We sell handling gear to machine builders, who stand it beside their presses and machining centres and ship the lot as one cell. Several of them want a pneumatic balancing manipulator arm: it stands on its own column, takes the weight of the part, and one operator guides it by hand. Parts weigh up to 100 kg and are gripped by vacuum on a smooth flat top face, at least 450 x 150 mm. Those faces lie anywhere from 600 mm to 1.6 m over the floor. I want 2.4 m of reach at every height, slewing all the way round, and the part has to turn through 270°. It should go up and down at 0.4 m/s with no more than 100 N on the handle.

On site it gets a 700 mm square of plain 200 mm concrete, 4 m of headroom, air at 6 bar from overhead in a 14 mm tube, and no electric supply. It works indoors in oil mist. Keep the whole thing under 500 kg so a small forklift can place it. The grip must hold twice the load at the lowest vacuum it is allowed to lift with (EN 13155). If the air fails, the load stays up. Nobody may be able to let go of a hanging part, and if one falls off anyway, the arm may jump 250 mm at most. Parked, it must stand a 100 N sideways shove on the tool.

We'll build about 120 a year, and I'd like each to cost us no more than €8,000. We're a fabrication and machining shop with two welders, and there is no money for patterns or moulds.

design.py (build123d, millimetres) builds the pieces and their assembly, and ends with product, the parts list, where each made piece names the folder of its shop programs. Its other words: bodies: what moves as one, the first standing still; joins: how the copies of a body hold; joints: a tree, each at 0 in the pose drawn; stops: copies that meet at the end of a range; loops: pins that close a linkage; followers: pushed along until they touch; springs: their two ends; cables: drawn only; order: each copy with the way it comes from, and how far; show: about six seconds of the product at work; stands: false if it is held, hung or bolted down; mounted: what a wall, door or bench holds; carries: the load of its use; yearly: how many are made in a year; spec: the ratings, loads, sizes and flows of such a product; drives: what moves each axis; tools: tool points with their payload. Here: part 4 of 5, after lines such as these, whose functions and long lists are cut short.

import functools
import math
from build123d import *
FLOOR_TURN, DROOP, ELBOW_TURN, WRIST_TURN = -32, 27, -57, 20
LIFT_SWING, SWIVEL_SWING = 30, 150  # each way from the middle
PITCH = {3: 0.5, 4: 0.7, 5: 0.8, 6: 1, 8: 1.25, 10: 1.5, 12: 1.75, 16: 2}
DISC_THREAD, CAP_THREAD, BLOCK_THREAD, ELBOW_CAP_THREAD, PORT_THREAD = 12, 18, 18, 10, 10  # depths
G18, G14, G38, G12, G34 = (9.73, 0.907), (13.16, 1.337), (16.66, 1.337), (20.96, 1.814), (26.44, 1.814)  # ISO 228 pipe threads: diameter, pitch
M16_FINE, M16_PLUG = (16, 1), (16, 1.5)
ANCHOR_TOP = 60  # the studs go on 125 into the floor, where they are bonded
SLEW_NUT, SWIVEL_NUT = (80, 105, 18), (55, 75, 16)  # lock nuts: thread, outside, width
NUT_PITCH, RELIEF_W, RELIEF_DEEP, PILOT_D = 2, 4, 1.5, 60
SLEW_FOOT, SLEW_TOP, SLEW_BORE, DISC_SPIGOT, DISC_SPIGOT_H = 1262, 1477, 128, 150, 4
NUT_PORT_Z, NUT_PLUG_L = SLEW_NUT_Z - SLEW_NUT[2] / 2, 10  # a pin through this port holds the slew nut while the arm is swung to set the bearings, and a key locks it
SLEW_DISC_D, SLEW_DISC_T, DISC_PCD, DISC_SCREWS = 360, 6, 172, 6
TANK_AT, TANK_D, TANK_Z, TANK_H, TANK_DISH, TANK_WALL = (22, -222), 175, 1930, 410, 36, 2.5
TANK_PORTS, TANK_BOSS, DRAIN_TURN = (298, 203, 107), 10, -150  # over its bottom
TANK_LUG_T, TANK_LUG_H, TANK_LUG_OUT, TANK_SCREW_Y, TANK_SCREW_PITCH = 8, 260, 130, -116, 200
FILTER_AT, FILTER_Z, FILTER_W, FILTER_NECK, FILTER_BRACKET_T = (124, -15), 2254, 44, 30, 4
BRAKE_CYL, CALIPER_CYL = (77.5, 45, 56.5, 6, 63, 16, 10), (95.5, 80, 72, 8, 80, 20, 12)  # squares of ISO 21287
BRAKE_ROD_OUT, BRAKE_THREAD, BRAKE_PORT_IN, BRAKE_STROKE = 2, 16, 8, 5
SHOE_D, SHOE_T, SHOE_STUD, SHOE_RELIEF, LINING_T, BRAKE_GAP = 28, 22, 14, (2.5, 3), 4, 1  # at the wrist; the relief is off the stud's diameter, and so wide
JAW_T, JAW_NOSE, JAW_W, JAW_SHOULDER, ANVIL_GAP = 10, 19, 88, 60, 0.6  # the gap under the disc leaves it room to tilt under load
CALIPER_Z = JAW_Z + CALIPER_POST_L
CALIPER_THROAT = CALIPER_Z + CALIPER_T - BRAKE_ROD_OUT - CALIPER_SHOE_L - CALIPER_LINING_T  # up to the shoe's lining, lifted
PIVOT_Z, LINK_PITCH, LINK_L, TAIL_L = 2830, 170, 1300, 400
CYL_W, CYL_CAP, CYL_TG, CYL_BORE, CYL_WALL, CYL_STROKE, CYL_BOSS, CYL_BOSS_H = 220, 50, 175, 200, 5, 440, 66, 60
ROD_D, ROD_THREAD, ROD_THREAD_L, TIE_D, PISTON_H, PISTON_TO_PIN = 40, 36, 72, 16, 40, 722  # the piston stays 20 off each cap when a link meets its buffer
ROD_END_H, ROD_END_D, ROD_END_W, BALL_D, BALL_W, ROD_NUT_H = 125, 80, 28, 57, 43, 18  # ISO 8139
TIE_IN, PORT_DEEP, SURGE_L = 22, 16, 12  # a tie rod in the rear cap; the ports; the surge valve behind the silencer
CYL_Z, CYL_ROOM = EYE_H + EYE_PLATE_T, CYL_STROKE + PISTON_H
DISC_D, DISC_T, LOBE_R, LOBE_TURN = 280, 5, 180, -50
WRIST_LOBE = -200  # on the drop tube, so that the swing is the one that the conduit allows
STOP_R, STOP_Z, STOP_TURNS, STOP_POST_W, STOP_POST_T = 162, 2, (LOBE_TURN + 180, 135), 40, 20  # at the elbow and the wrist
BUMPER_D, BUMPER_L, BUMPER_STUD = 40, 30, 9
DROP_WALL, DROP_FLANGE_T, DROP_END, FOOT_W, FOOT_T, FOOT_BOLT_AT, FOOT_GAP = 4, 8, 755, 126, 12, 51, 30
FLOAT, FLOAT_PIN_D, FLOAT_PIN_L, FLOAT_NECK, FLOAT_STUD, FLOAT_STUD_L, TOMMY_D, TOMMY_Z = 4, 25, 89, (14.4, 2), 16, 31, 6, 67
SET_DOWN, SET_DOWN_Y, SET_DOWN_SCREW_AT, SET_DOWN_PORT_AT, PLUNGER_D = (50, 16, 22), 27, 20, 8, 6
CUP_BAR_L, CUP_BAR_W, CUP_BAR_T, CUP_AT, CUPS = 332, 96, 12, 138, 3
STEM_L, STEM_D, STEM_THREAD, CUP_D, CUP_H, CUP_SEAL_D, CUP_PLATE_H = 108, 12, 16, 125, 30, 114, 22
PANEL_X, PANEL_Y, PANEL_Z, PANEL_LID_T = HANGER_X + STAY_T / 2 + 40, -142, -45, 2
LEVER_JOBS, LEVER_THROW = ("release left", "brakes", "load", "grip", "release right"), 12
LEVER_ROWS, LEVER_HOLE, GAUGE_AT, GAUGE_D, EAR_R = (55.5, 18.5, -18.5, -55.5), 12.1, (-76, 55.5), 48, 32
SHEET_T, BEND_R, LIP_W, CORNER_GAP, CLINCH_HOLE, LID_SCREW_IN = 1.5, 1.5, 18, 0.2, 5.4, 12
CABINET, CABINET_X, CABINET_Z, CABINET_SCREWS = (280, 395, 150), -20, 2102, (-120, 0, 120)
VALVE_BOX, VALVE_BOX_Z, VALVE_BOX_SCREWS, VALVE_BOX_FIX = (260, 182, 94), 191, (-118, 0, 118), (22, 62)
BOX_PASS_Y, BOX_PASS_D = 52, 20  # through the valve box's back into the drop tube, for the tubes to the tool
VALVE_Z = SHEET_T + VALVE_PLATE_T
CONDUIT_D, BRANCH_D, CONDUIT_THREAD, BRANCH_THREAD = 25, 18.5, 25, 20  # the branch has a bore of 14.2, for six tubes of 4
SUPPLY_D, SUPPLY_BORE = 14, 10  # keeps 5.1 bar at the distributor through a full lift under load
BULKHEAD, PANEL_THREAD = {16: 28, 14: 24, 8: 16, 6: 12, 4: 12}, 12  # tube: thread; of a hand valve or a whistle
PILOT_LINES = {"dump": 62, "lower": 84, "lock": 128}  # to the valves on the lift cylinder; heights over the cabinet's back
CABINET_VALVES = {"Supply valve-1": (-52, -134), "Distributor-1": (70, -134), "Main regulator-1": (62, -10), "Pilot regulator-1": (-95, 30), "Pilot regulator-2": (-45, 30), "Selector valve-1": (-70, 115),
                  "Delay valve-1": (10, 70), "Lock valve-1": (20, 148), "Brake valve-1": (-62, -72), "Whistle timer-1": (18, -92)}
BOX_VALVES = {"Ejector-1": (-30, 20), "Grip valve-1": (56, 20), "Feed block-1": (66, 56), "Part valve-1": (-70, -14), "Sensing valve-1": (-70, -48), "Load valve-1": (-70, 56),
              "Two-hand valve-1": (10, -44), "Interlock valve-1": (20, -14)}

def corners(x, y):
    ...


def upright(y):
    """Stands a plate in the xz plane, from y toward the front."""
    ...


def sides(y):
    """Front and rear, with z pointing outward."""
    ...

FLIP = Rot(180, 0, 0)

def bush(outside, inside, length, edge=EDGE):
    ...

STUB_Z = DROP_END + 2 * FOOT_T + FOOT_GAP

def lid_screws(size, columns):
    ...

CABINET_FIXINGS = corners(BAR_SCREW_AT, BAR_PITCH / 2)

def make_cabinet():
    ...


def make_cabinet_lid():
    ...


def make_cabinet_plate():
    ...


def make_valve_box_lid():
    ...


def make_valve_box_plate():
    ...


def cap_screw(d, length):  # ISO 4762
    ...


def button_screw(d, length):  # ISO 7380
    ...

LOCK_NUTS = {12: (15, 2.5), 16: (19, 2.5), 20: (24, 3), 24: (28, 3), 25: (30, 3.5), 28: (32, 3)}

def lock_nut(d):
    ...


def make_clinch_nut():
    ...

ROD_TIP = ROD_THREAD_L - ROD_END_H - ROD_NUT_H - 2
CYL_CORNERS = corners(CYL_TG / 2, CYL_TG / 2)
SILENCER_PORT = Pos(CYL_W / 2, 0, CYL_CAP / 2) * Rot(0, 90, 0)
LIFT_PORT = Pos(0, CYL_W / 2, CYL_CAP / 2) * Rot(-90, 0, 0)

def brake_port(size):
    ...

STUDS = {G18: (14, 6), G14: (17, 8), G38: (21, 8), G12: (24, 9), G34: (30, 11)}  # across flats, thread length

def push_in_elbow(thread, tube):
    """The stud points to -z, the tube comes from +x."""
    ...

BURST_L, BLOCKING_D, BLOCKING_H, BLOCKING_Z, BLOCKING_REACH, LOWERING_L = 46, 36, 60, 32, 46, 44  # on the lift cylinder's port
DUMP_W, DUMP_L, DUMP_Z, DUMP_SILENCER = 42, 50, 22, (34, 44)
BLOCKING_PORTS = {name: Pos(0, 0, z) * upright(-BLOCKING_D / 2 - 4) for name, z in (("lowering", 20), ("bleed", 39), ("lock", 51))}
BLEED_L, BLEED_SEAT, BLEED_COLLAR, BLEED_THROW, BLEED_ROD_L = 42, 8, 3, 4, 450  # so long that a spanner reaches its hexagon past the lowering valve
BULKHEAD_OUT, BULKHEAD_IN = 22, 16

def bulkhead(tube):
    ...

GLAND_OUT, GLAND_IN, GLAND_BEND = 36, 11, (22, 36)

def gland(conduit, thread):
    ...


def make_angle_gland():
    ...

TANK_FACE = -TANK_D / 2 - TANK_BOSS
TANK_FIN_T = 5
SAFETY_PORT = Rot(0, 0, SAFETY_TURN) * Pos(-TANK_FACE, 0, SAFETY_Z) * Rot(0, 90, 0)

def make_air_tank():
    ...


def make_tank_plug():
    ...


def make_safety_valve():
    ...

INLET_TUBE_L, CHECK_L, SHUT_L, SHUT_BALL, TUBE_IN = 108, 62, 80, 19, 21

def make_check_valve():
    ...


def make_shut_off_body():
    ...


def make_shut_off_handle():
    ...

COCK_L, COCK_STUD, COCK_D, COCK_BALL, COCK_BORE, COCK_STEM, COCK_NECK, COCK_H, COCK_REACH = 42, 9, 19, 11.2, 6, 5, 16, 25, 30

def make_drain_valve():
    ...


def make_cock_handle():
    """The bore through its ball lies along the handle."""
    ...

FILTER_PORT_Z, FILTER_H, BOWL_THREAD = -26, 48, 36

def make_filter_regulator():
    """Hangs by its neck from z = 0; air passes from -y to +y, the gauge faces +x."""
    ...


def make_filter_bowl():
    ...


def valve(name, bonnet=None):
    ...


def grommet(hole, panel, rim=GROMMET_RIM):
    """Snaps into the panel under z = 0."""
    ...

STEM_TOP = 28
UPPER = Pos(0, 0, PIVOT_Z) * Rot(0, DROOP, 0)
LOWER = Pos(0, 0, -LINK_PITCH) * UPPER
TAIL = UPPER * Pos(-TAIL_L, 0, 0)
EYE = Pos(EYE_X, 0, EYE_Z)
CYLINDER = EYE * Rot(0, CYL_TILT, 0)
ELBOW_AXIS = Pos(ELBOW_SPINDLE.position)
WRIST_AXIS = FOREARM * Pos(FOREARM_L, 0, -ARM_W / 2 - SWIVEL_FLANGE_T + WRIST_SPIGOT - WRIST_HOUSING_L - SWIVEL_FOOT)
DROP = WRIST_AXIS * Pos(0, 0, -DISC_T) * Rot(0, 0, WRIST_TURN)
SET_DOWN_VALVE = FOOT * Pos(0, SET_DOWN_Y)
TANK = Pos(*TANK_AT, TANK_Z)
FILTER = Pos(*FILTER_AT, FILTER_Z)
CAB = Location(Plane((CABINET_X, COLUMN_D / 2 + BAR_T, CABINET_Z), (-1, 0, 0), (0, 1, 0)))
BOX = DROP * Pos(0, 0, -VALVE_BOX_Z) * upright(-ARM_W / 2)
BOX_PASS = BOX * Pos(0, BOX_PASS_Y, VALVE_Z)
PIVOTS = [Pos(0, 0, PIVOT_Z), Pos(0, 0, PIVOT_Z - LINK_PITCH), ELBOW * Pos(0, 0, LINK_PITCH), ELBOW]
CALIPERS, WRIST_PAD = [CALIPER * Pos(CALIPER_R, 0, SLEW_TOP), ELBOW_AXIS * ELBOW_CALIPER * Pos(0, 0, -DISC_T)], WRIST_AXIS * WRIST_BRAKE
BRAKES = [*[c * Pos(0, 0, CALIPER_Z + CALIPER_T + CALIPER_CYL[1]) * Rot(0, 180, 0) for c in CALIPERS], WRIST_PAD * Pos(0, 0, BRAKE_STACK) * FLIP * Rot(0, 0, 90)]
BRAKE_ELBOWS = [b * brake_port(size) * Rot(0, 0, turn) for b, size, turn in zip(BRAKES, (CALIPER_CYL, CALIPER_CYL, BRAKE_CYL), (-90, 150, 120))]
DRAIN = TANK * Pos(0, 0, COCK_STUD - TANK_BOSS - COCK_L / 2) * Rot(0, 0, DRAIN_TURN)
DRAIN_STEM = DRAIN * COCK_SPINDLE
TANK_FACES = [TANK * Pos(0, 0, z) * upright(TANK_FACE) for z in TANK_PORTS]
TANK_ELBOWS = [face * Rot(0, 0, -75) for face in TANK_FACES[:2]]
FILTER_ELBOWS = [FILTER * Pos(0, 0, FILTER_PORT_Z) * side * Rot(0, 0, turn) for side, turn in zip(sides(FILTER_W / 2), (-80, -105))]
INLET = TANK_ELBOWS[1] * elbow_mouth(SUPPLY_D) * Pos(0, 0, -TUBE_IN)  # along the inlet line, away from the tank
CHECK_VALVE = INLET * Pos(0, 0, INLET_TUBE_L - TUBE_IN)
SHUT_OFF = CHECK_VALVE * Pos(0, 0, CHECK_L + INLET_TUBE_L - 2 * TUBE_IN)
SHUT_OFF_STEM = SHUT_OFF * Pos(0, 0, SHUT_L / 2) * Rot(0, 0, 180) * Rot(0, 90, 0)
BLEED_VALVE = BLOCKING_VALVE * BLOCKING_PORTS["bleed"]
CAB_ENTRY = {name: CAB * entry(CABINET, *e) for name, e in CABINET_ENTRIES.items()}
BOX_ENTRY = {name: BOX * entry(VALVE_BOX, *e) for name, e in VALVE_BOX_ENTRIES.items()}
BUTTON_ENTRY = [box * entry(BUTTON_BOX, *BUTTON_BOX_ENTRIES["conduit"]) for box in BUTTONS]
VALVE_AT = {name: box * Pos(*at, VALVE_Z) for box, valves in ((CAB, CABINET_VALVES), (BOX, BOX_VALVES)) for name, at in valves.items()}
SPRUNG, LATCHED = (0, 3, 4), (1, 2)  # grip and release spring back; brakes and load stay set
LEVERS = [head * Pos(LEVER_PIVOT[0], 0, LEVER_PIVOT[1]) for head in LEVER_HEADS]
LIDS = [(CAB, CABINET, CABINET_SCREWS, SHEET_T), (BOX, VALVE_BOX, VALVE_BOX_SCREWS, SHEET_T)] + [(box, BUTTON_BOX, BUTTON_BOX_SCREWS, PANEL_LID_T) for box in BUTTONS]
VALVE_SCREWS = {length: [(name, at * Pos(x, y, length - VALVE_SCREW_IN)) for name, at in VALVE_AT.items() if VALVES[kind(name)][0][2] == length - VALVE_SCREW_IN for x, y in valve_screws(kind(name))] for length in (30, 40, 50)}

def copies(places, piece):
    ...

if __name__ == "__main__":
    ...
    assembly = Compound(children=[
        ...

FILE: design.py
        BOX * Pos(0, 0, VALVE_BOX[2]) * make_valve_box_lid(),  # Valve box lid-1
        BOX * Pos(0, 0, SHEET_T) * make_valve_box_plate(),  # Valve box plate-1
        *copies([BOX * Pos(x, y, VALVE_Z) for x, y in corners(*VALVE_BOX_FIX)], cap_screw(4, 12)),  # Box screw
        BOX_PASS * grommet(BOX_PASS_D, VALVE_Z + DROP_WALL, rim=3),  # Box grommet-1
        *copies([BOX_ENTRY["left"], BOX_ENTRY["right"]], make_angle_gland()),  # Angle gland
        *copies([e * Pos(0, 0, -SHEET_T) * FLIP for e in (BOX_ENTRY["left"], BOX_ENTRY["right"], *BUTTON_ENTRY)], lock_nut(BRANCH_THREAD)),  # Branch gland nut
        BOX_ENTRY["vacuum"] * bulkhead(8),  # Vacuum bulkhead-1
        BOX_ENTRY["vacuum"] * Pos(0, 0, -SHEET_T) * FLIP * lock_nut(BULKHEAD[8]),  # Vacuum bulkhead nut-1
        VALVE_AT["Ejector-1"] * valve("Ejector"),  # Ejector-1
        VALVE_AT["Grip valve-1"] * valve("Grip valve"),  # Grip valve-1
        VALVE_AT["Feed block-1"] * valve("Feed block"),  # Feed block-1
        VALVE_AT["Part valve-1"] * valve("Part valve"),  # Part valve-1
        VALVE_AT["Sensing valve-1"] * valve("Sensing valve"),  # Sensing valve-1
        VALVE_AT["Load valve-1"] * valve("Load valve"),  # Load valve-1
        VALVE_AT["Two-hand valve-1"] * valve("Two-hand valve"),  # Two-hand valve-1
        VALVE_AT["Interlock valve-1"] * valve("Interlock valve"),  # Interlock valve-1

        CAB * make_cabinet(),  # Cabinet-1
        CAB * Pos(0, 0, CABINET[2]) * make_cabinet_lid(),  # Cabinet lid-1
        CAB * Pos(0, 0, SHEET_T) * make_cabinet_plate(),  # Cabinet plate-1
        *copies([CAB * Pos(x, y, VALVE_Z) for x, y in CABINET_FIXINGS], button_screw(8, 16)),  # Cabinet screw
        CAB_ENTRY["supply"] * bulkhead(SUPPLY_D),  # Supply bulkhead-1
        CAB_ENTRY["supply"] * Pos(0, 0, -SHEET_T) * FLIP * lock_nut(BULKHEAD[SUPPLY_D]),  # Supply bulkhead nut-1
        CAB_ENTRY["cylinder"] * bulkhead(16),  # Lift bulkhead-1
        CAB_ENTRY["cylinder"] * Pos(0, 0, -SHEET_T) * FLIP * lock_nut(BULKHEAD[16]),  # Lift bulkhead nut-1
        CAB_ENTRY["brake"] * bulkhead(6),  # Brake bulkhead-1
        CAB_ENTRY["brake"] * Pos(0, 0, -SHEET_T) * FLIP * lock_nut(BULKHEAD[6]),  # Brake bulkhead nut-1
        *copies([CAB_ENTRY[line] for line in PILOT_LINES], bulkhead(4)),  # Pilot bulkhead
        *copies([CAB_ENTRY[line] * Pos(0, 0, -SHEET_T) * FLIP for line in PILOT_LINES], lock_nut(BULKHEAD[4])),  # Pilot bulkhead nut
        *copies([CAB_ENTRY["conduit"], BOX_ENTRY["conduit"]], gland(CONDUIT_D, CONDUIT_THREAD)),  # Conduit gland
        *copies([e["conduit"] * Pos(0, 0, -SHEET_T) * FLIP for e in (CAB_ENTRY, BOX_ENTRY)], lock_nut(CONDUIT_THREAD)),  # Conduit gland nut
        VALVE_AT["Supply valve-1"] * valve("Supply valve"),  # Supply valve-1
        VALVE_AT["Distributor-1"] * valve("Distributor"),  # Distributor-1
        VALVE_AT["Main regulator-1"] * valve("Main regulator", (58, 50)),  # Main regulator-1
        *copies([VALVE_AT["Pilot regulator-1"], VALVE_AT["Pilot regulator-2"]], valve("Pilot regulator", (28, 50))),  # Pilot regulator
        VALVE_AT["Selector valve-1"] * valve("Selector valve"),  # Selector valve-1
        VALVE_AT["Delay valve-1"] * valve("Delay valve"),  # Delay valve-1
        VALVE_AT["Lock valve-1"] * valve("Lock valve"),  # Lock valve-1
        VALVE_AT["Brake valve-1"] * valve("Brake valve"),  # Brake valve-1
        VALVE_AT["Whistle timer-1"] * valve("Whistle timer"),  # Whistle timer-1
        *copies([at for _, at in VALVE_SCREWS[30]], cap_screw(4, 30)),  # Short valve screw
        *copies([at for _, at in VALVE_SCREWS[40]], cap_screw(4, 40)),  # Valve screw
        *copies([at for _, at in VALVE_SCREWS[50]], cap_screw(4, 50)),  # Long valve screw
        *copies([box * Pos(x, y, size[2] - SHEET_T) * FLIP for box, size, columns, _ in LIDS for x, y in lid_screws(size, columns)], make_clinch_nut()),  # Clinch nut
        *copies([box * Pos(x, y, size[2] + t) for box, size, columns, t in LIDS for x, y in lid_screws(size, columns)], button_screw(4, 8)),  # Lid screw

        TANK * make_air_tank(),  # Air tank-1
        *copies([Pos(TANK_AT[0] + TANK_FIN_T, TANK_SCREW_Y, TANK_Z + (TANK_H + side * TANK_SCREW_PITCH) / 2) * Rot(0, 90, 0) for side in (-1, 1)], cap_screw(8, 16)),  # Tank screw
        TANK * SAFETY_PORT * make_safety_valve(),  # Safety valve-1
        TANK_FACES[2] * make_tank_plug(),  # Tank plug-1
        DRAIN * make_drain_valve(),  # Drain valve-1
        DRAIN_STEM * Rot(0, 0, 90) * make_cock_handle(),  # Drain handle-1
        *copies(TANK_ELBOWS + FILTER_ELBOWS, push_in_elbow(G38, SUPPLY_D)),  # Supply elbow
        *copies([INLET, CHECK_VALVE * Pos(0, 0, CHECK_L - TUBE_IN)], bush(SUPPLY_D, SUPPLY_BORE, INLET_TUBE_L, 0)),  # Inlet tube
        CHECK_VALVE * make_check_valve(),  # Check valve-1
        SHUT_OFF * Rot(0, 0, 180) * make_shut_off_body(),  # Shut-off valve-1
        SHUT_OFF_STEM * Rot(0, 0, 90) * make_shut_off_handle(),  # Shut-off handle-1
        FILTER * make_filter_regulator(),  # Filter regulator-1
        FILTER * Pos(0, 0, -FILTER_H) * make_filter_bowl(),  # Filter bowl-1
        FILTER * Pos(0, 0, FILTER_BRACKET_T) * bush(FILTER_NECK + 8, FILTER_NECK, 7),  # Filter nut-1
    ])


# ---------------------------------------------------------------- product

UP, DOWN, FRONT, REAR, LEFT, RIGHT = [0, 0, 1], [0, 0, -1], [0, -1, 0], [0, 1, 0], [-1, 0, 0], [1, 0, 0]
YELLOW, WHITE, BLACK, BRIGHT, ZINC = "#f2c80f paint", "#e2e2e0 paint", "blackened steel", "ground steel", "zinc steel"
S235, S355, STAINLESS, DC01 = "mild steel S235", "structural steel S355", "stainless steel 304", "steel DC01"


def nos(name, first, last=None):
    """Copies 1 to first, or first to last."""
    return [f"{name}-{k}" for k in (range(first, last + 1) if last else range(1, first + 1))]


def ones(*names):
    return [f"{name}-1" for name in names]


def spot(frame, x=0, y=0, z=0):
    return [round(v, 3) for v in (frame * Pos(x, y, z)).position]


def way(frame, x=0, y=0, z=1):
    return [round(v, 6) for v in ((frame * Pos(x, y, z)).position - frame.position).normalized()]


def made(material, finish, *names):
    return {name: {"folder": name.lower().replace(" ", "_"), "material": material, "finish": finish} for name in names}


def standard(size, finish, *names):
    return {name: {"bought": size, "finish": finish} for name in names}


def unit(bought, material, finish, grams, *threads, **more):
    return {"bought": bought, "material": material, "finish": finish, "grams": grams, **({"threads": list(threads)} if threads else {}), **more}


def male(size, start, end, place=Pos()):
    return {"male": True, "d": size[0], "pitch": size[1], "from": spot(place, z=start), "to": spot(place, z=end)}


def female(size, start, end, place=Pos()):
    return {**male(size, start, end, place), "male": False}


def rod_thread(size):
    tip = size[1] + BRAKE_ROD_OUT
    return female((size[6], PITCH[size[6]]), tip, tip - BRAKE_THREAD)


def elbow_unit(name, thread, tube, finish, grams):
    return unit(f"push-in elbow {name}, {tube} mm tube, 10 bar", "brass", finish, grams, male(thread, 0, -STUDS[thread][1]))


def lock_nut_unit(d, pitch, material, finish, grams):
    return unit(f"hex lock nut M{d}x{pitch}", material, finish, grams, female((d, pitch), 0, LOCK_NUTS[d][1]))


def bulkhead_unit(tube, grams):
    return unit(f"push-in bulkhead union, {tube} mm tube, 10 bar", "brass", "black plastic", grams, male((BULKHEAD[tube], 1), 0, -BULKHEAD_IN))


LIFT_CYLINDER = "short-series tie-rod air cylinder 200 x 440, low-friction seals, 18 kN pull at 6 bar"
BRAKE_CYLINDER = "spring-applied clamping cylinder 63 x 5, 1100 N, lifted by air at 4.5 bar"
CALIPER_CYLINDER = "spring-applied tandem clamping cylinder 80 x 5, 3800 N, lifted by air at 4.5 bar"
ROD_END = "female rod end M36 x 2, bore 35, ISO 8139"
NEEDLE = "machined needle bearing RNA 6905 UU, 30 x 42 x 30, sealed and greased for life, 60 kN static"
EYE_NEEDLE_UNIT = "drawn cup needle bearing HK 3024 2RS, 30 x 37 x 24, sealed and greased for life, 38 kN static"
DRAIN_UNIT, BLEED_UNIT = "mini ball valve G1/4, T handle, 15 bar", "pull-operated 2/2 bleed valve M5, spring return, 2 mm bore, with a pull rod, 10 bar"
BEARING_30216, BEARING_32011 = "taper roller bearing 30216, 80 x 140 x 28.25", "taper roller bearing 32011 X, 55 x 90 x 23"
GAUGE_UNIT, PLUG_UNIT = "panel vacuum gauge 50, -1 to 0 bar, 4 mm push-in", "hole plug 12 mm, flat head 15.5, panel 0.8 to 3.2"
SPRING_LEVER, DETENT_LEVER = "lever actuator M12 for a panel valve, spring return", "lever actuator M12 for a panel valve, with detent"
SHUT_OFF_UNIT, FILTER_UNIT = "in-line ball valve, 14 mm push-in, 10 bar", "filter regulator G3/8 with gauge, 40 micron, 0.5 to 8.5 bar, 2000 l/min"
CUP_UNIT = "heavy-duty suction plate 125, NBR on aluminium, G1/4, seals on 114, 610 N at -0.6 bar"
SET_DOWN_UNIT = "plunger-operated 3/2 micro valve, normally shut, 5 N, stroke 5, 4 mm push-in"
BEARING_STEEL, ALUMINIUM = "bearing steel 100Cr6", "aluminium"

PIECES = {
    **made(S235, YELLOW, "Base plate", "Strut", "Column", "Column flange", "Slew flange", "Post", "Post flange", "Shelf", "Shelf rib", "Shelf lug", "Tank lug", "Cabinet bar", "Filter bracket", "Caliper arm", "Caliper foot"),
    **made(S235, YELLOW, "Head base", "Front cheek", "Rear cheek", "Stop plate", "Head cap", "Link end", "Cylinder eye", "Cylinder plate", "Elbow cheek", "Elbow cap", "Forearm end", "Elbow flange", "Wrist flange", "Housing flange"),
    **made(S355, YELLOW, "Wrist bracket"),
    **made(S235, YELLOW, "Drop flange", "Drop tube", "Foot plate", "Float plate", "Tool stub", "Tool upright", "Tool plate", "Cup bar", "Clamp plate", "Hanger arm", "Hanger end", "Hanger", "Loop half", "Box stay"),
    **made(S355, YELLOW, "Slew housing", "Upper link", "Lower link", "Tail plate", "Link boss", "Elbow housing", "Elbow bracket", "Wrist housing", "Stop post", "Wrist stop post", "Forearm", "Caliper jaw", "Post foot"),
    **made("steel C45", BRIGHT, "Slew spindle", "Link pin", "Tail pin", "Eye pin"),
    **made("alloy steel 42CrMo4", YELLOW, "Elbow spindle"),
    **made("steel C45", YELLOW, "Wrist spindle"),
    **made("steel C45", BLACK, "Float pin"),
    **made("phosphor bronze", "bronze", "Float bush"),
    **made("spring steel", BLACK, "Float spring"),
    **made("free-cutting steel 11SMnPb30", BLACK, "Foot sleeve"),
    **made("free-cutting steel 11SMnPb30", ZINC, "Pin cap", "Tail spacer", "Caliper post", "Caliper shoe", "Brake shoe", "Elbow spacer"),
    **made(S235, ZINC, "Shoe guide"),
    **made(S235, "steel", "Bearing spacer"),
    **made(STAINLESS, "stainless steel", "Slew disc", "Swivel disc", "Left panel", "Right panel", "Caliper shim", "Tool shim"),
    **made("aluminium 6061-T6", "aluminium", "Vacuum block", "Cabinet plate", "Valve box plate"),
    **made(DC01, WHITE, "Valve box", "Valve box lid"),
    **made(DC01, "#cfcdc4 paint", "Cabinet", "Cabinet lid"),
    **made(DC01, YELLOW, "Button box", "Post cover"),

    # Screws in tapped holes go in with medium thread locker.
    **standard("ISO7089 M16", ZINC, "Anchor washer"),
    **standard("ISO4032 M16", ZINC, "Anchor nut"),
    **standard("ISO4032 M16", BLACK, "Column nut"),
    **standard("ISO7089 M10", BLACK, "Foot washer"),
    **standard("ISO7040 M16", BLACK, "Spring nut"),
    **standard("ISO7040 M12", BLACK, "Head nut"),
    **standard("ISO7040 M10", BLACK, "Elbow nut", "Wrist nut", "Drop nut", "Tool nut"),
    **standard("ISO7040 M8", BLACK, "Clamp nut"),
    **standard("ISO4762 M16x50", BLACK, "Column bolt"),
    **standard("ISO4762 M16x40", BLACK, "Cylinder screw"),
    **standard("ISO4762 M12x80", BLACK, "Caliper bolt"),
    **standard("ISO4762 M12x60", BLACK, "Head bolt"),
    **standard("ISO4762 M12x55", BLACK, "Jack screw"),
    **standard("ISO4762 M12x50", BLACK, "Levelling screw"),
    **standard("ISO4762 M12x40", BLACK, "Spindle screw"),
    **standard("ISO4017 M10x80", BLACK, "Foot bolt"),
    **standard("ISO4762 M10x50", BLACK, "Elbow bolt"),
    **standard("ISO4762 M10x45", BLACK, "Drop bolt"),
    **standard("ISO4762 M10x40", BLACK, "Wrist bolt"),
    **standard("ISO4762 M10x30", BLACK, "Elbow screw"),
    **standard("ISO4762 M10x25", YELLOW, "Cap screw", "Spacer screw"),
    **standard("ISO4762 M8x110", BLACK, "Clamp bolt"),
    **standard("ISO4762 M8x90", BLACK, "Brake screw"),
    **standard("ISO4762 M8x35", BLACK, "Block screw"),
    **standard("ISO4762 M8x25", BLACK, "Cup bar screw", "Buffer screw"),
    **standard("ISO4762 M8x16", BLACK, "Tank screw"),
    **standard("ISO4762 M6x65", BLACK, "Wrist brake screw"),
    **standard("ISO4762 M5x30", ZINC, "Elbow cap screw"),
    **standard("ISO4762 M4x50", ZINC, "Long valve screw"),
    **standard("ISO4762 M4x40", ZINC, "Valve screw"),
    **standard("ISO4762 M4x30", ZINC, "Short valve screw", "Set-down screw"),
    **standard("ISO4762 M4x12", ZINC, "Box screw"),
    **standard("ISO10642 M10x25", ZINC, "Pin screw"),
    **standard("ISO10642 M6x16", ZINC, "Disc screw"),
    **standard("ISO7380 M8x20", BLACK, "Upright screw"),
    **standard("ISO7380 M8x16", ZINC, "Cabinet screw"),
    **standard("ISO7380 M5x8", BLACK, "Clip screw", "Cover screw"),
    **standard("ISO7380 M3x6", BLACK, "Branch clip screw"),
    **standard("ISO7380 M4x8", ZINC, "Lid screw"),
    **standard("CLINCH M4", ZINC, "Clinch nut"),
    **standard("ORING 60x3", "black rubber", "Block seal"),
    "Anchor": unit("bonded anchor stud M16, 8.8, set 125 deep in the floor", "zinc steel", ZINC, 95, male((16, 2), ANCHOR_TOP, 0)),

    "Slew bearing cup": unit(BEARING_30216, BEARING_STEEL, BRIGHT, 528),
    "Slew bearing cone": unit(BEARING_30216, BEARING_STEEL, BRIGHT, 1072),
    "Swivel bearing cup": unit(BEARING_32011, BEARING_STEEL, BRIGHT, 190),
    "Swivel bearing cone": unit(BEARING_32011, BEARING_STEEL, BRIGHT, 370),
    "Needle bearing cup": unit(NEEDLE, BEARING_STEEL, BRIGHT, 85),
    "Needle bearing cage": unit(NEEDLE, BEARING_STEEL, BRIGHT, 40),
    "Eye bearing cup": unit(EYE_NEEDLE_UNIT, BEARING_STEEL, BRIGHT, 27),
    "Eye bearing cage": unit(EYE_NEEDLE_UNIT, BEARING_STEEL, BRIGHT, 18),
    **{name: unit("shim ring 30 x 42 x 1, steel, DIN 988", "steel", "steel", 5) for name in ("Fork shim", "Cap shim")},
    "Spring washer": unit("large washer 17 x 50 x 3, ISO 7093", "zinc steel", ZINC, 41),
    "Thrust washer": unit("oil-filled bronze thrust washer 30 x 50 x 3", "sintered bronze", "bronze", 26),
    "Slew seal": unit("rotary shaft seal 110 x 140 x 12, NBR", "rubber NBR", "black rubber", 120),
    "Swivel seal": unit("rotary shaft seal 70 x 90 x 10, NBR", "rubber NBR", "black rubber", 48),
    "End cover": unit("sealing end cap 140 x 12, NBR on steel", "rubber NBR", "black rubber", 150),
    "Slew nut": unit("shaft lock nut M80x2, pin holes and locking screws in its rim", "steel", BLACK, 480, female((SLEW_NUT[0], NUT_PITCH), 0, SLEW_NUT[2])),
    "Swivel nut": unit("shaft lock nut M55x2, pin holes and locking screws in its face", "steel", BLACK, 240, female((SWIVEL_NUT[0], NUT_PITCH), 0, SWIVEL_NUT[2])),
    "Nut plug": unit("taper screw plug M16x1.5, DIN 906", "zinc steel", ZINC, 13, male(M16_PLUG, 0, -NUT_PLUG_L)),
    "Grease nipple": unit("grease nipple M8, DIN 71412 A", "zinc steel", ZINC, 4, male((8, 1.25), 0, -5.5)),
    "Lift buffer": unit("polyurethane block buffer 80 x 56 x 30, 90 Shore A, two steel-lined holes for M8", "TPU", "#8a2a1c plastic", 170),
    "Bumper": unit("polyurethane buffer 40 x 30, 80 Shore A, steel face plate, stud M8", "TPU", "black rubber", 80, male((8, 1.25), 0, -BUMPER_STUD)),
    "Brake lining": unit("friction lining 26 x 4, for bonding", "bakelite", "#4a4038 plastic", 4),
    "Caliper lining": unit("friction lining 33 x 3, for bonding", "bakelite", "#4a4038 plastic", 5),

    "Cylinder rear cap": unit(LIFT_CYLINDER, ALUMINIUM, "#c4c4c6 paint", 4300, female(G34, 0, -PORT_DEEP - SURGE_L, SILENCER_PORT), *[female((TIE_D, 2), 0, CYL_CAP, Pos(x, y)) for x, y in CYL_CORNERS]),
    "Cylinder front cap": unit(LIFT_CYLINDER, ALUMINIUM, "#c4c4c6 paint", 4600, female(G34, 0, -PORT_DEEP, LIFT_PORT), *[female((TIE_D, 2), 0, CYL_CAP, Pos(x, y)) for x, y in CYL_CORNERS]),
    "Cylinder barrel": unit(LIFT_CYLINDER, ALUMINIUM, "#d8dae2 paint", 4170),
    "Tie rod": unit(LIFT_CYLINDER, "zinc steel", ZINC, 860, male((TIE_D, 2), -TIE_IN, 0), male((TIE_D, 2), CYL_ROOM + CYL_CAP - 8, CYL_ROOM)),
    "Piston rod": unit(LIFT_CYLINDER, "steel C45", "chrome", 9200, male((ROD_THREAD, 2), ROD_TIP, ROD_TIP - ROD_THREAD_L)),
    "Piston seal": unit(LIFT_CYLINDER, "rubber NBR", "black rubber", 60),
    "Rod nut": unit("piston rod nut M36x2", "zinc steel", ZINC, 220, female((ROD_THREAD, 2), 0, ROD_NUT_H)),
    "Rod end": unit(ROD_END, "zinc steel", ZINC, 1200, female((ROD_THREAD, 2), -ROD_END_H, 56 - ROD_END_H)),
    "Rod end ball": unit(ROD_END, BEARING_STEEL, "chrome", 380),
    "Silencer": unit("porous silencer G3/4", "HDPE", "black plastic", 14, male(G34, 0, -12)),
    "Surge valve": unit("screw-in flow fuse G3/4, shuts on a surge over 290 l/min out of the cylinder and reopens through its bleed hole", "brass", "brass", 34, male(G34, 0, -SURGE_L)),
    "Brake cylinder": unit(BRAKE_CYLINDER, ALUMINIUM, "aluminium", 620, female(G18, 0, -7.5, brake_port(BRAKE_CYL))),
    "Brake rod": unit(BRAKE_CYLINDER, "stainless steel", "stainless steel", 110, rod_thread(BRAKE_CYL)),
    "Caliper cylinder": unit(CALIPER_CYLINDER, ALUMINIUM, "aluminium", 1700, female(G18, 0, -7.5, brake_port(CALIPER_CYL))),
    "Caliper rod": unit(CALIPER_CYLINDER, "stainless steel", "stainless steel", 300, rod_thread(CALIPER_CYL)),

    "Air tank": unit("air receiver 8 litres, 10 bar, four G3/8 ports and a G1/4 drain", "steel", YELLOW, 5400, female(G14, -TANK_BOSS, TANK_WALL), female(G38, 0, -14, SAFETY_PORT), *[female(G38, 0, -14, Pos(0, 0, z) * upright(TANK_FACE)) for z in TANK_PORTS]),
    "Safety valve": unit("safety relief valve G3/8, opens at 9 bar", "brass", "brass", 55, male(G38, 0, -10)),
    "Tank plug": unit("screw plug G3/8, DIN 908", "zinc steel", YELLOW, 24, male(G38, 0, -10)),
    "Drain valve": unit(DRAIN_UNIT, "brass", "nickel", 62, male(G14, COCK_L / 2, COCK_L / 2 - COCK_STUD)),
    "Drain handle": unit(DRAIN_UNIT, ALUMINIUM, "#b8281e paint", 7),
    "Cup tee": unit("push-in tee for vacuum, 8 mm tube, branch for 4 mm tube", "acetal (POM)", "#c8cad2 plastic", 9),
    "Rotary union": unit("rotary push-in fitting G1/2, 14 mm tube, ball bearing, 10 bar", "brass", "nickel", 105, male(G12, 0, -STUDS[G12][1])),
    "Head elbow": elbow_unit("G1/2", G12, SUPPLY_D, "black plastic", 70),
    "Dump valve": unit("air-piloted quick-exhaust relief valve G3/4 with silencer, normally shut; piloted, it vents to 1.5 bar through 130 mm2", ALUMINIUM, "aluminium", 280, male(G34, 0, -STUDS[G34][1]), female(G34, DUMP_L, DUMP_L - 14)),
    "Burst valve": unit("hose-burst valve G3/4, shuts on a surge out of the cylinder, 10 bar", ALUMINIUM, "aluminium", 110, male(G34, 0, -STUDS[G34][1]), female(G34, BURST_L, BURST_L - 14)),
    "Blocking valve": unit("air-piloted 2/2 blocking valve G3/4, normally shut, 16 mm push-in, two take-offs on the cylinder's side", ALUMINIUM, "aluminium", 190, male(G34, 0, -STUDS[G34][1]), female(G14, 0, -10, BLOCKING_PORTS["lowering"]), female((5, PITCH[5]), 0, -10, BLOCKING_PORTS["bleed"])),
    "Lowering valve": unit("air-piloted 2/2 exhaust valve G1/4, normally shut, throttled, keeps 1.2 bar, 4 mm pilot", ALUMINIUM, "aluminium", 35, male(G14, 0, -STUDS[G14][1])),
    "Bleed valve": unit(BLEED_UNIT, "brass", "nickel", 28, male((5, PITCH[5]), 0, -6)),
    "Bleed rod": unit(BLEED_UNIT, "stainless steel", "stainless steel", 77),
    "Supply elbow": elbow_unit("G3/8", G38, SUPPLY_D, "#e4e2dc plastic", 55),
    "Vacuum elbow": elbow_unit("G1/8", G18, 8, "#e4e2dc plastic", 14),
    "Brake elbow": elbow_unit("G1/8", G18, 6, "black plastic", 11),
    "Inlet tube": unit("polyurethane tube 14 x 10, 10 bar", "TPU", "#3a44d8 plastic", 10),
    "Check valve": unit("in-line check valve, 14 mm push-in, 10 bar", "acetal (POM)", "#e4e2dc plastic", 45),
    "Shut-off valve": unit(SHUT_OFF_UNIT, "brass", "nickel", 190),
    "Shut-off handle": unit(SHUT_OFF_UNIT, "steel", "#b8281e paint", 25),
    "Filter regulator": unit(FILTER_UNIT, ALUMINIUM, "#26262a paint", 300, male((FILTER_NECK, 1.5), 14, 0), female((BOWL_THREAD, 1.5), -FILTER_H, 8 - FILTER_H), *[female(G38, 0, -10, Pos(0, 0, FILTER_PORT_Z) * side) for side in sides(FILTER_W / 2)]),
    "Filter bowl": unit(FILTER_UNIT, "PC", "#a9adb4 plastic", 45, male((BOWL_THREAD, 1.5), 7, 0)),
    "Filter nut": unit("panel nut M30x1.5 for a regulator", "PA6", "#d8683c plastic", 4, female((FILTER_NECK, 1.5), 0, 7)),
    "Supply valve": unit("3/2 priority valve, 14 mm push-in, shuts and vents under 4.5 bar, reopens at 5.5, with a take-off from its inlet and a warning outlet", ALUMINIUM, "aluminium", 190),
    "Distributor": unit("push-in distributor 14-14-6-4-4, 10 bar", ALUMINIUM, "aluminium", 200),
    "Main regulator": unit("air-piloted precision regulator, 0.1 to 7 bar, relieving, 1000 l/min, 14 mm in, 16 mm out", ALUMINIUM, "#9a9ca0 paint", 710),
    "Pilot regulator": unit("precision pilot regulator, 0.1 to 4 bar, 4 mm push-in", ALUMINIUM, "#9a9ca0 paint", 160),
    "Selector valve": unit("air-piloted 3/2 selector valve, spring return, 4 mm push-in", ALUMINIUM, "aluminium", 140),
    "Delay valve": unit("pneumatic on-delay timer, 2 s, with a take-off from its inlet, 4 mm push-in", ALUMINIUM, "aluminium", 100),
    "Whistle timer": unit("pneumatic pulse timer, 60 s, 4 mm push-in", ALUMINIUM, "aluminium", 70),
    "Lock valve": unit("pneumatic OR and AND elements on a sub-base, 4 mm push-in", ALUMINIUM, "aluminium", 110),
    "Brake valve": unit("air-piloted 3/2 valve, normally vented, on a sub-base with outlets 6-6-6-4", ALUMINIUM, "aluminium", 150),
    "Ejector": unit("multistage vacuum ejector with check valve, blow-off port and air-saving control (-0.8 to -0.88 bar), 100 l/min", "PA6", "#45484e plastic", 180),
    "Grip valve": unit("air-piloted 3/2 memory valve, 8 mm push-in, a 4 mm take-off from its inlet", ALUMINIUM, "aluminium", 130),
    "Feed block": unit("push-in distributor, five ports of 4 mm, 10 bar", ALUMINIUM, "aluminium", 100),
    "Part valve": unit("vacuum-operated change-over valve, switches at -0.2 bar, two outlets on its working side", ALUMINIUM, "aluminium", 100),
    "Sensing valve": unit("vacuum-operated change-over valve, switches at -0.75 bar and back at -0.7", ALUMINIUM, "aluminium", 90),
    "Load valve": unit("pneumatic AND element on a sub-base, 4 mm push-in", ALUMINIUM, "aluminium", 80),
    "Interlock valve": unit("pneumatic AND, OR and NOT elements on a sub-base, 4 mm push-in", ALUMINIUM, "aluminium", 150),
    "Set-down valve": unit(SET_DOWN_UNIT, ALUMINIUM, "#26262a paint", 40),
    "Set-down plunger": unit(SET_DOWN_UNIT, "stainless steel", "stainless steel", 6),
    "Whistle": unit("pneumatic warning whistle M12x1, 4 mm push-in, 2 l/min", "acetal (POM)", "black plastic", 20, male((PANEL_THREAD, 1), 0, -BULKHEAD_IN)),
    "Box silencer": unit("porous exhaust silencer M12x1", "HDPE", "black plastic", 10, male((PANEL_THREAD, 1), 0, -8)),
    **{name: lock_nut_unit(PANEL_THREAD, 1, "brass", "nickel", 2) for name in ("Whistle nut", "Box silencer nut")},
    "Two-hand valve": unit("pneumatic two-hand valve, both signals within 0.5 s, 4 mm push-in", ALUMINIUM, "aluminium", 80),
    "Hand valve": unit("3/2 panel valve M12x1, 4 mm push-in, 8 bar", ALUMINIUM, "aluminium", 35, male((12, 1), PANEL_LID_T + 6, 0)),
    "Feed tee": unit("plug-in tee, 4 mm stem and tubes, 10 bar", "acetal (POM)", "black plastic", 3),
    "Spring lever head": unit(SPRING_LEVER, "brass", "nickel", 14, female((12, 1), 0, 7)),
    "Spring lever": unit(SPRING_LEVER, "acetal (POM)", "white plastic", 6),

    "Detent lever head": unit(DETENT_LEVER, "brass", "nickel", 14, female((12, 1), 0, 7)),
    "Detent lever": unit(DETENT_LEVER, "acetal (POM)", "white plastic", 6),
    "Legend plate": unit("self-adhesive legend plate 18 x 14", "ABS", "white plastic", 0.2),
    "Hole plug": unit(PLUG_UNIT, "pa66", "black plastic", 0.64),
    "White hole plug": unit(PLUG_UNIT, "pa66", "white plastic", 0.64),
    "Head grommet": unit("snap-in grommet for a 20 mm hole, panel 12", "pa66", "black plastic", 1.4),
    "Box grommet": unit("snap-in grommet for a 20 mm hole, panel 11.5", "pa66", "black plastic", 1.4),
    "Grommet": unit("snap-in grommet for a 10 mm hole, panel 1.5", "pa66", "black plastic", 0.3),
    "Gauge case": unit(GAUGE_UNIT, "stainless steel", "#26262a paint", 70, male((GAUGE_D, 1.5), 0, -10)),
    "Gauge bezel": unit(GAUGE_UNIT, "stainless steel", "chrome", 12),
    "Gauge dial": unit(GAUGE_UNIT, ALUMINIUM, "white paint", 5),
    "Gauge pointer": unit(GAUGE_UNIT, ALUMINIUM, "black paint", 0.3),
    "Gauge ring": unit("ring nut M48x1.5 for a panel gauge", "PA6", "black plastic", 3, female((GAUGE_D, 1.5), 0, 5)),
    "Lift bulkhead": bulkhead_unit(16, 80),
    "Supply bulkhead": bulkhead_unit(SUPPLY_D, 56),
    "Vacuum bulkhead": bulkhead_unit(8, 26),
    "Brake bulkhead": bulkhead_unit(6, 15),
    "Pilot bulkhead": bulkhead_unit(4, 16),
    "Lift bulkhead nut": lock_nut_unit(28, 1, "brass", "nickel", 7),
    "Supply bulkhead nut": lock_nut_unit(24, 1, "brass", "nickel", 5),
    "Vacuum bulkhead nut": lock_nut_unit(16, 1, "brass", "nickel", 2),
    "Brake bulkhead nut": lock_nut_unit(12, 1, "brass", "nickel", 2),
    "Pilot bulkhead nut": lock_nut_unit(12, 1, "brass", "nickel", 2),
    "Conduit gland": unit("gland M25x1.5 for corrugated conduit 25", "PA6", "black plastic", 22, male((CONDUIT_THREAD, 1.5), 0, -GLAND_IN)),
    "Branch gland": unit("gland M20x1.5 for corrugated conduit 18.5", "PA6", "black plastic", 11, male((BRANCH_THREAD, 1.5), 0, -GLAND_IN)),
    "Angle gland": unit("angle gland M20x1.5 for corrugated conduit 18.5", "PA6", "black plastic", 13, male((BRANCH_THREAD, 1.5), 0, -GLAND_IN)),
    "Conduit gland nut": lock_nut_unit(25, 1.5, "PA6", "black plastic", 2),
    "Branch gland nut": lock_nut_unit(20, 1.5, "PA6", "black plastic", 1),
    "Conduit clip": unit("snap clip for corrugated conduit 25", "PA6", "black plastic", 7),
    "Branch clip": unit("snap clip for corrugated conduit 18.5", "PA6", "black plastic", 3),
    "Cup stem": unit("suction cup holder M16x1, G1/4 cup end, G1/8 port", "stainless steel", "stainless steel", 120, male((STEM_THREAD, 1), STEM_TOP, 0), male(G14, -STEM_L, -STEM_L - 8), female(G18, STEM_TOP, STEM_TOP - 8)),
    "Stem nut": unit("thin nut M16x1 for a cup holder", "zinc steel", ZINC, 10, female((STEM_THREAD, 1), 0, 6)),
    "Cup plate": unit(CUP_UNIT, ALUMINIUM, "aluminium", 260, female(G14, 0, -PORT_THREAD)),
    "Suction cup": unit(CUP_UNIT, "rubber NBR", "black rubber", 200),
}

# Weldments: MAG fillet welds; the handle and its boxes are TIG welded
WELDS = [
    ("Base plate-1", ["Column-1", *nos("Strut", 4)]),
    ("Column-1", ["Column flange-1", *nos("Strut", 4)]),
    ("Slew housing-1", ["Slew flange-1"]),
    ("Post-1", [*ones("Post foot", "Post flange", "Shelf", "Shelf rib", "Tank lug", "Filter bracket", "Caliper arm"), *nos("Cabinet bar", 2)]),
    ("Shelf-1", ["Shelf rib-1", *nos("Shelf lug", 2)]),
    ("Front cheek-1", ["Head base-1", *nos("Stop plate", 2)]),
    ("Rear cheek-1", ["Head base-1", *nos("Stop plate", 2)]),
    ("Upper link-1", [*nos("Tail plate", 2), *nos("Link end", 2), "Link boss-1", "Link boss-3"]),
    ("Link boss-1", nos("Tail plate", 2)),
    ("Lower link-1", [*nos("Link end", 3, 4), "Link boss-2", "Link boss-4"]),
    ("Cylinder plate-1", ["Cylinder eye-1"]),
    ("Elbow housing-1", nos("Elbow cheek", 2)),
    ("Elbow bracket-1", ["Elbow cheek-2", "Stop post-1"]),
    ("Forearm-1", [*nos("Forearm end", 2), *ones("Elbow flange", "Wrist flange")]),
    ("Wrist housing-1", ones("Housing flange", "Wrist bracket")),
    ("Wrist bracket-1", ["Wrist stop post-1"]),
    ("Drop tube-1", ones("Drop flange", "Foot plate")),
    ("Tool stub-1", ["Float plate-1"]),
    ("Tool plate-1", nos("Tool upright", 2)),
    *[(f"Hanger arm-{k}", [f"Clamp plate-{3 - k}", f"Hanger-{k}", *nos("Hanger end", 2 * k - 1, 2 * k)]) for k in (1, 2)],
    *[(f"Loop half-{k}", [f"Hanger-{k}", f"Box stay-{k}"]) for k in (1, 2)],
    *[(f"Box stay-{k}", [f"Button box-{k}"]) for k in (1, 2)],
    ("Loop half-1", ["Loop half-2"]),
]
PRESSES = [
    ("Slew housing-1", [*nos("Slew bearing cup", 2), *ones("Slew seal", "End cover")]),
    ("Elbow housing-1", [*nos("Swivel bearing cup", 2), "Swivel seal-1"]),
    ("Wrist housing-1", [*nos("Swivel bearing cup", 3, 4), "Swivel seal-2"]),
    *[(f"Link boss-{k}", nos("Needle bearing cup", 2 * k - 1, 2 * k)) for k in (1, 2, 3, 4)],
    ("Cylinder eye-1", ["Eye bearing cup-1"]),
    ("Float plate-1", ["Float bush-1"]),
    ("Cabinet-1", nos("Clinch nut", 6)),
    ("Valve box-1", nos("Clinch nut", 7, 12)),
    ("Button box-1", nos("Clinch nut", 13, 16)),
    ("Button box-2", nos("Clinch nut", 17, 20)),
    ("Gauge dial-1", ones("Gauge case", "Gauge pointer")),  # the gauge comes whole, and its pointer turns
    ("Gauge case-1", ["Gauge bezel-1"]),
    # Tubes and stems are held by the collets of their push-in ports
    ("Inlet tube-1", ["Supply elbow-2", "Check valve-1"]),
    ("Inlet tube-2", ones("Check valve", "Shut-off valve")),
    *[(f"Hand valve-{k + 1}", [f"Feed tee-{k}"]) for k in (1, 2, 3)],
]
GLUES = [
    ("Brake shoe-1", ["Brake lining-1"]),
    *[(f"Caliper {part}-{k}", [f"Caliper lining-{k + first}"]) for part, first in (("shoe", 0), ("jaw", 2)) for k in (1, 2)],
    ("Left panel-1", nos("Legend plate", 4)),
    ("Right panel-1", nos("Legend plate", 5, 8)),
    *[(f"Cup plate-{k}", [f"Suction cup-{k}"]) for k in range(1, CUPS + 1)],  # the cups are sold bonded to their plates
]
SNAPS = [("Left panel-1", ["White hole plug-1", *nos("Hole plug", 2)]), ("Button box-2", ones("Grommet")), ("Rear cheek-1", ones("Head grommet")), ("Drop tube-1", ones("Box grommet"))]


def needles(*numbers):
    return [f"Needle bearing {part}-{k}" for k in numbers for part in ("cup", "cage")]


def pinned(pin_copy, k):
    return [pin_copy, *nos("Pin cap", 2 * k - 1, 2 * k), *nos("Pin screw", 2 * k - 1, 2 * k)]


def packing(k):
    """The washers and shims of a fork."""
    return [copy for name in ("Thrust washer", "Fork shim", "Cap shim") for copy in nos(name, 2 * k - 1, 2 * k)]


def link_pivot(k):
    return [*pinned(f"Link pin-{k}", k), *packing(k)]


def caliper(k):
    """All that floats."""
    return [*[f"{name}-{k}" for name in ("Caliper foot", "Caliper jaw", "Caliper cylinder", "Brake elbow")], f"Caliper lining-{k + 2}", *nos("Caliper post", 2 * k - 1, 2 * k), *nos("Caliper bolt", 2 * k - 1, 2 * k), *nos("Brake screw", 4 * k - 3, 4 * k)]


def screws_of(valves):
    return [f"{screw}-{k}" for screw, places in zip(("Short valve screw", "Valve screw", "Long valve screw"), VALVE_SCREWS.values()) for k, (name, _) in enumerate(places, 1) if name in valves]


def lever(k):
    """Head and lever of a hand valve."""
    sort, n = ("Spring", SPRUNG.index(k) + 1) if k in SPRUNG else ("Detent", LATCHED.index(k) + 1)
    return [f"{sort} lever head-{n}", f"{sort} lever-{n}"]


BODIES = {
    "base": ones("Base plate"),
    "head": [
        *ones("Slew spindle", "Slew nut", "Post", "Post cover", "Post foot", "Post flange", "Shelf", "Shelf rib", "Tank lug", "Filter bracket", "Caliper arm", "Caliper shim", "Head base", "Front cheek", "Rear cheek", "Head cap", "Rotary union", "Head elbow", "Head grommet"),
        *nos("Slew bearing cone", 2), *nos("Spindle screw", 8), *nos("Cover screw", 4), *nos("Shelf lug", 2), *nos("Cabinet bar", 2),
        *nos("Stop plate", 2), *nos("Lift buffer", 2), *nos("Buffer screw", 4), *nos("Cap screw", 6), *nos("Head bolt", 4), *nos("Head nut", 4), *nos("Jack screw", 4), *link_pivot(1), *link_pivot(2), *pinned("Eye pin-1", 6), *packing(5),
        *ones("Cabinet", "Cabinet lid", "Cabinet plate", "Brake bulkhead", "Brake bulkhead nut", "Conduit gland", "Conduit gland nut"), *CABINET_VALVES, *nos("Cabinet screw", 4), *ones("Supply bulkhead", "Supply bulkhead nut", "Lift bulkhead", "Lift bulkhead nut"),
        *screws_of(CABINET_VALVES), *nos("Clinch nut", 6), *nos("Lid screw", 6), *nos("Pilot bulkhead", 3), *nos("Pilot bulkhead nut", 3), "Whistle-2", "Whistle nut-2",
        *ones("Air tank", "Safety valve", "Tank plug", "Drain valve", "Check valve", "Shut-off valve", "Filter regulator", "Filter bowl", "Filter nut"), *nos("Tank screw", 2), *nos("Supply elbow", 4), *nos("Inlet tube", 2),
    ],
    "upper link": [*ones("Upper link", "Rod end ball"), *nos("Tail plate", 2), *nos("Link end", 2), "Link boss-1", "Link boss-3", "Bearing spacer-1", "Bearing spacer-3", *needles(1, 2, 5, 6), *pinned("Tail pin-1", 5), *nos("Tail spacer", 2)],
    "lower link": ["Lower link-1", *nos("Link end", 3, 4), "Link boss-2", "Link boss-4", "Bearing spacer-2", "Bearing spacer-4", *needles(3, 4, 7, 8), *nos("Conduit clip", 2), *nos("Clip screw", 2)],
    "cylinder": [*ones("Cylinder eye", "Cylinder plate", "Cylinder rear cap", "Cylinder barrel", "Cylinder front cap", "Surge valve", "Silencer", "Dump valve", "Burst valve", "Blocking valve", "Lowering valve", "Bleed valve", "Eye bearing cup", "Eye bearing cage"), *nos("Tie rod", 4), *nos("Cylinder screw", 4)],
    "rod": ones("Piston rod", "Piston seal", "Rod nut", "Rod end"),
    "elbow bracket": [
        *ones("Elbow spacer", "Elbow housing", "Elbow cap", "Elbow bracket", "Stop post", "Swivel seal"), *nos("Elbow cheek", 2), *nos("Spacer screw", 2), *nos("Elbow cap screw", 4), *nos("Swivel bearing cup", 2),
        *link_pivot(3), *link_pivot(4), *nos("Bumper", 2), "Caliper shim-2", "Grease nipple-2",
    ],
    "forearm": [
        *ones("Elbow spindle", "Swivel nut", "Swivel disc", "Elbow screw", "Forearm", "Elbow flange", "Wrist flange", "Housing flange", "Wrist housing", "Wrist bracket"), *nos("Swivel bearing cone", 2), *nos("Elbow bolt", 5), *nos("Elbow nut", 5),
        *nos("Forearm end", 2), *nos("Conduit clip", 3, 5), *nos("Clip screw", 3, 5), *nos("Wrist bolt", 5), *nos("Wrist nut", 5), *nos("Swivel bearing cup", 3, 4), "Swivel seal-2", "Grease nipple-3",
        *ones("Wrist stop post", "Brake cylinder", "Shoe guide"), *nos("Bumper", 3, 4), "Brake elbow-3", *nos("Wrist brake screw", 4),
    ],
    "drop tube": [
        *ones("Wrist spindle", "Drop flange", "Drop tube", "Foot plate"), "Swivel nut-2", "Swivel disc-2", *nos("Swivel bearing cone", 3, 4), *nos("Drop bolt", 6), *nos("Drop nut", 6),
        *nos("Foot bolt", 4), *nos("Foot sleeve", 4), *nos("Foot washer", 4), *nos("Tool nut", 4), *ones("Float pin", "Float spring", "Spring washer", "Spring nut", "Set-down valve"), *nos("Set-down screw", 2),
        *nos("Clamp plate", 2), *nos("Clamp bolt", 4), *nos("Clamp nut", 4), *nos("Hanger arm", 2), *nos("Hanger end", 4), *nos("Hanger", 2), *nos("Loop half", 2), *nos("Box stay", 2), *nos("Branch clip", 4), *nos("Branch clip screw", 4),
        *ones("Left panel", "Right panel", "Gauge case", "Gauge bezel", "Gauge dial", "Gauge pointer", "Gauge ring", "Grommet"), *nos("Button box", 2), *nos("Hand valve", 5), *nos("Feed tee", 3), *nos("Spring lever head", 3), *nos("Detent lever head", 2), "White hole plug-1", *nos("Hole plug", 2), *nos("Branch gland", 2), *nos("Branch gland nut", 4),
        *ones("Valve box", "Valve box lid", "Valve box plate", "Box grommet", "Vacuum bulkhead", "Vacuum bulkhead nut"), *BOX_VALVES, *nos("Box screw", 4), *nos("Angle gland", 2), "Conduit gland-2", "Conduit gland nut-2",
        *screws_of(BOX_VALVES), *nos("Clinch nut", 7, 20), *nos("Lid screw", 7, 20), *nos("Legend plate", 8), *ones("Whistle", "Whistle nut", "Box silencer", "Box silencer nut"),
    ],
    "tool": [
        *ones("Float plate", "Float bush", "Tool stub", "Tool plate", "Vacuum block", "Block seal", "Cup bar", "Cup tee"), *nos("Tool upright", 2), *nos("Tool shim", 2), *nos("Upright screw", 4), *nos("Block screw", 4), *nos("Cup bar screw", 4),
        *nos("Cup stem", CUPS), *nos("Stem nut", 2), *nos("Cup plate", CUPS), *nos("Suction cup", CUPS), *nos("Vacuum elbow", 5),
    ],
    "set-down plunger": ones("Set-down plunger"),
    **{f"{name} caliper": caliper(k) for k, name in enumerate(("slew", "elbow"), 1)},
    **{f"{name} shoe": [f"Caliper {part}-{k}" for part in ("rod", "shoe", "lining")] for k, name in enumerate(("slew", "elbow"), 1)},
    "wrist shoe": ones("Brake rod", "Brake shoe", "Brake lining"),
    **{f"{name} lever": lever(k)[1:] for k, name in enumerate(LEVER_JOBS)},
    "shut-off handle": ones("Shut-off handle"),
    "drain handle": ones("Drain handle"),
    "bleed rod": ones("Bleed rod"),
}

LIFT_RANGE = [DROOP - LIFT_SWING, DROOP + LIFT_SWING]
ELBOW_RANGE = [-SWIVEL_SWING - ELBOW_TURN, SWIVEL_SWING - ELBOW_TURN]
WRIST_MIDDLE = STOP_TURNS[1] - 180 - WRIST_LOBE - WRIST_TURN
WRIST_RANGE = [WRIST_MIDDLE - SWIVEL_SWING, WRIST_MIDDLE + SWIVEL_SWING]
PISTON_Z = (TAIL.position - EYE.position).length - PISTON_TO_PIN - PISTON_H - CYL_Z - CYL_CAP  # over the rear cap
SUPPLY_BAR, PILOT_BAR, PAYLOAD_KG, BRAKE_N, CALIPER_N = 6, 4, 100, 1100, 3800
PULL_N = PILOT_BAR / 10 * math.pi / 4 * (CYL_BORE**2 - ROD_D**2)  # 12 kN at the most that the pilot regulators give; 100 kg takes 7.2 kN
LIFT_NM = round(PULL_N * TAIL_L / 1000 * math.cos(math.radians(LIFT_SWING)), -2)


def hinge(name, on, moves, frame, axis, **more):
    return {"name": name, "type": "hinge", "on": on, "moves": moves, "at": spot(frame), "axis": axis, **more}


def slide(name, on, moves, frame, axis, travel, **more):
    return {"name": name, "type": "slide", "on": on, "moves": moves, "at": spot(frame), "axis": axis, "range": [0, round(travel, 2)], **more}


JOINTS = [
    # The operator swings slew, elbow and wrist by the handle. Their axes are upright, so weight does not turn them; the brakes park them.
    hinge("slew", "base", "head", Pos(0, 0, SLEW_TOP), UP),
    hinge("lift", "head", "upper link", UPPER, FRONT, range=LIFT_RANGE),
    hinge("lower pivot", "head", "lower link", LOWER, FRONT),
    hinge("level", "upper link", "elbow bracket", PIVOTS[2], FRONT),
    hinge("cylinder tilt", "head", "cylinder", EYE, FRONT),
    {"name": "stroke", "type": "slide", "on": "cylinder", "moves": "rod", "at": spot(CYLINDER, z=CYL_Z + CYL_CAP + CYL_ROOM), "axis": way(CYLINDER), "range": [round(-PISTON_Z, 2), round(CYL_STROKE - PISTON_Z, 2)]},
    hinge("elbow", "elbow bracket", "forearm", ELBOW_AXIS, UP, range=ELBOW_RANGE),
    hinge("wrist", "forearm", "drop tube", WRIST_AXIS, UP, range=WRIST_RANGE),
    # A hanging part draws the tool down onto the four washers; when the part is set down, the spring lifts the tool and presses the plunger in.
    slide("float", "drop tube", "tool", DROP * Pos(0, 0, -STUB_Z), DOWN, FLOAT),
    slide("set-down", "drop tube", "set-down plunger", SET_DOWN_VALVE * Pos(0, 0, -SET_DOWN[2]), DOWN, FLOAT),
    # A caliper lies on its shim; the shoe, pressing on the disc, lifts it until the jaw's lining grips from below.
    *[slide(f"{name} float", on, f"{name} caliper", at * Pos(0, 0, CALIPER_Z), UP, ANVIL_GAP, holds_by="load") for name, on, at in zip(("slew", "elbow"), ("head", "elbow bracket"), CALIPERS)],
    *[slide(f"{name} brake", f"{name} caliper", f"{name} shoe", at * Pos(0, 0, CALIPER_Z), DOWN, CALIPER_THROAT + ANVIL_GAP - disc, after={f"{name} float": ANVIL_GAP}) for name, at, disc in zip(("slew", "elbow"), CALIPERS, (SLEW_DISC_T, DISC_T))],
    slide("wrist brake", "forearm", "wrist shoe", BRAKES[2] * Pos(0, 0, BRAKE_CYL[1]), DOWN, BRAKE_GAP),
    *[hinge(name, "drop tube", f"{name} lever", at, way(at, 0, 1, 0), range=[0, LEVER_THROW], holds_by=lever(k)) for k, (name, at) in enumerate(zip(LEVER_JOBS, LEVERS))],  # by the unit's own detent or spring
    hinge("shut-off", "head", "shut-off handle", SHUT_OFF_STEM, way(SHUT_OFF_STEM), range=[-90, 0], holds_by=ones("Shut-off valve", "Shut-off handle")),
    hinge("drain", "head", "drain handle", DRAIN_STEM, way(DRAIN_STEM), range=[-90, 0], holds_by=ones("Drain valve", "Drain handle")),
    slide("bleed", "cylinder", "bleed rod", BLEED_VALVE * Pos(0, 0, BLEED_L), way(BLEED_VALVE), BLEED_THROW, holds_by=ones("Bleed valve", "Bleed rod")),
]


def put(names, direction=None, travel=None):
    return {"put": [names] if isinstance(names, str) else names, **({"from": direction, "travel": travel} if direction else {})}


def one_by_one(names, places, travel, x=0, y=0, z=1):
    """Each copy along an axis of its own place."""
    return [put(name, way(place, x, y, z), travel) for name, place in zip(names, places)]


def by_path(name, *moves):
    """Moves (place, x, y, z), from the copy's seat outward."""
    return {"put": [name], "path": [[round(v, 3) for v in (place * Pos(x, y, z)).position - place.position] for place, x, y, z in moves]}


def from_round_about(names, places, rise, out):
    """Bolts and nuts under an overhang come in from the side."""
    return [by_path(name, (place, 0, 0, rise), (place, out, 0, 0)) for name, place in zip(names, places)]


def group(name, *steps):
    return {"group": name, "steps": list(steps)}


def bearing(size, k):
    # The cup is pressed into its housing with its cone lying in it; the seal follows, and the spindle slides through all of them.
    return [f"{size} bearing cup-{k}", f"{size} bearing cone-{k}"]


def fit_pin(pin_copy, k, fork=None):
    shims = [put(f"Cap shim-{2 * fork - 1 + i}", side, 20) for i, side in enumerate((FRONT, REAR))] if fork else []
    return [put(pin_copy, FRONT, 160), *shims, *[put(f"{name}-{2 * k - 1 + i}", side, 40) for name in ("Pin cap", "Pin screw") for i, side in enumerate((FRONT, REAR))]]


def fit_washers(first, last, travel):
    return [put(nos(name, first, last), LEFT, travel) for name in ("Thrust washer", "Fork shim")]


def fit_needles(k):
    return [put(needles(2 * k), REAR, 40), put(f"Bearing spacer-{k}", FRONT, 110), put(needles(2 * k - 1), FRONT, 40)]


def brake_unit(name, k, place):
    at, elbow = BRAKES[place - 1], f"Brake elbow-{place}"
    return group(f"brake {place}", put([f"{name} cylinder-{k}", f"{name} rod-{k}"]), put(f"{name} shoe-{k}", way(at), 30), put(f"{name} lining-{k}", way(at), 20), put(elbow, way(BRAKE_ELBOWS[place - 1]), 20))


def fit_caliper(k):
    return [group(f"jaw {k}", put(f"Caliper jaw-{k}"), put(f"Caliper lining-{k + 2}", UP, 20)), put(f"@jaw {k}", way(CALIPERS[k - 1], 1, 0, 0), 140), put(nos("Caliper post", 2 * k - 1, 2 * k), UP, 70), put(f"Caliper shim-{k}", UP, 20),
            put(f"Caliper foot-{k}", UP, 20), put(nos("Caliper bolt", 2 * k - 1, 2 * k), UP, 90), brake_unit("Caliper", k, k), put(f"@brake {k}", UP, 80), put(nos("Brake screw", 4 * k - 3, 4 * k), UP, 100)]


def fit_inside(its_nut, place, box):
    return by_path(its_nut, (place, 0, 0, -18), (box, 0, 0, CABINET[2]))
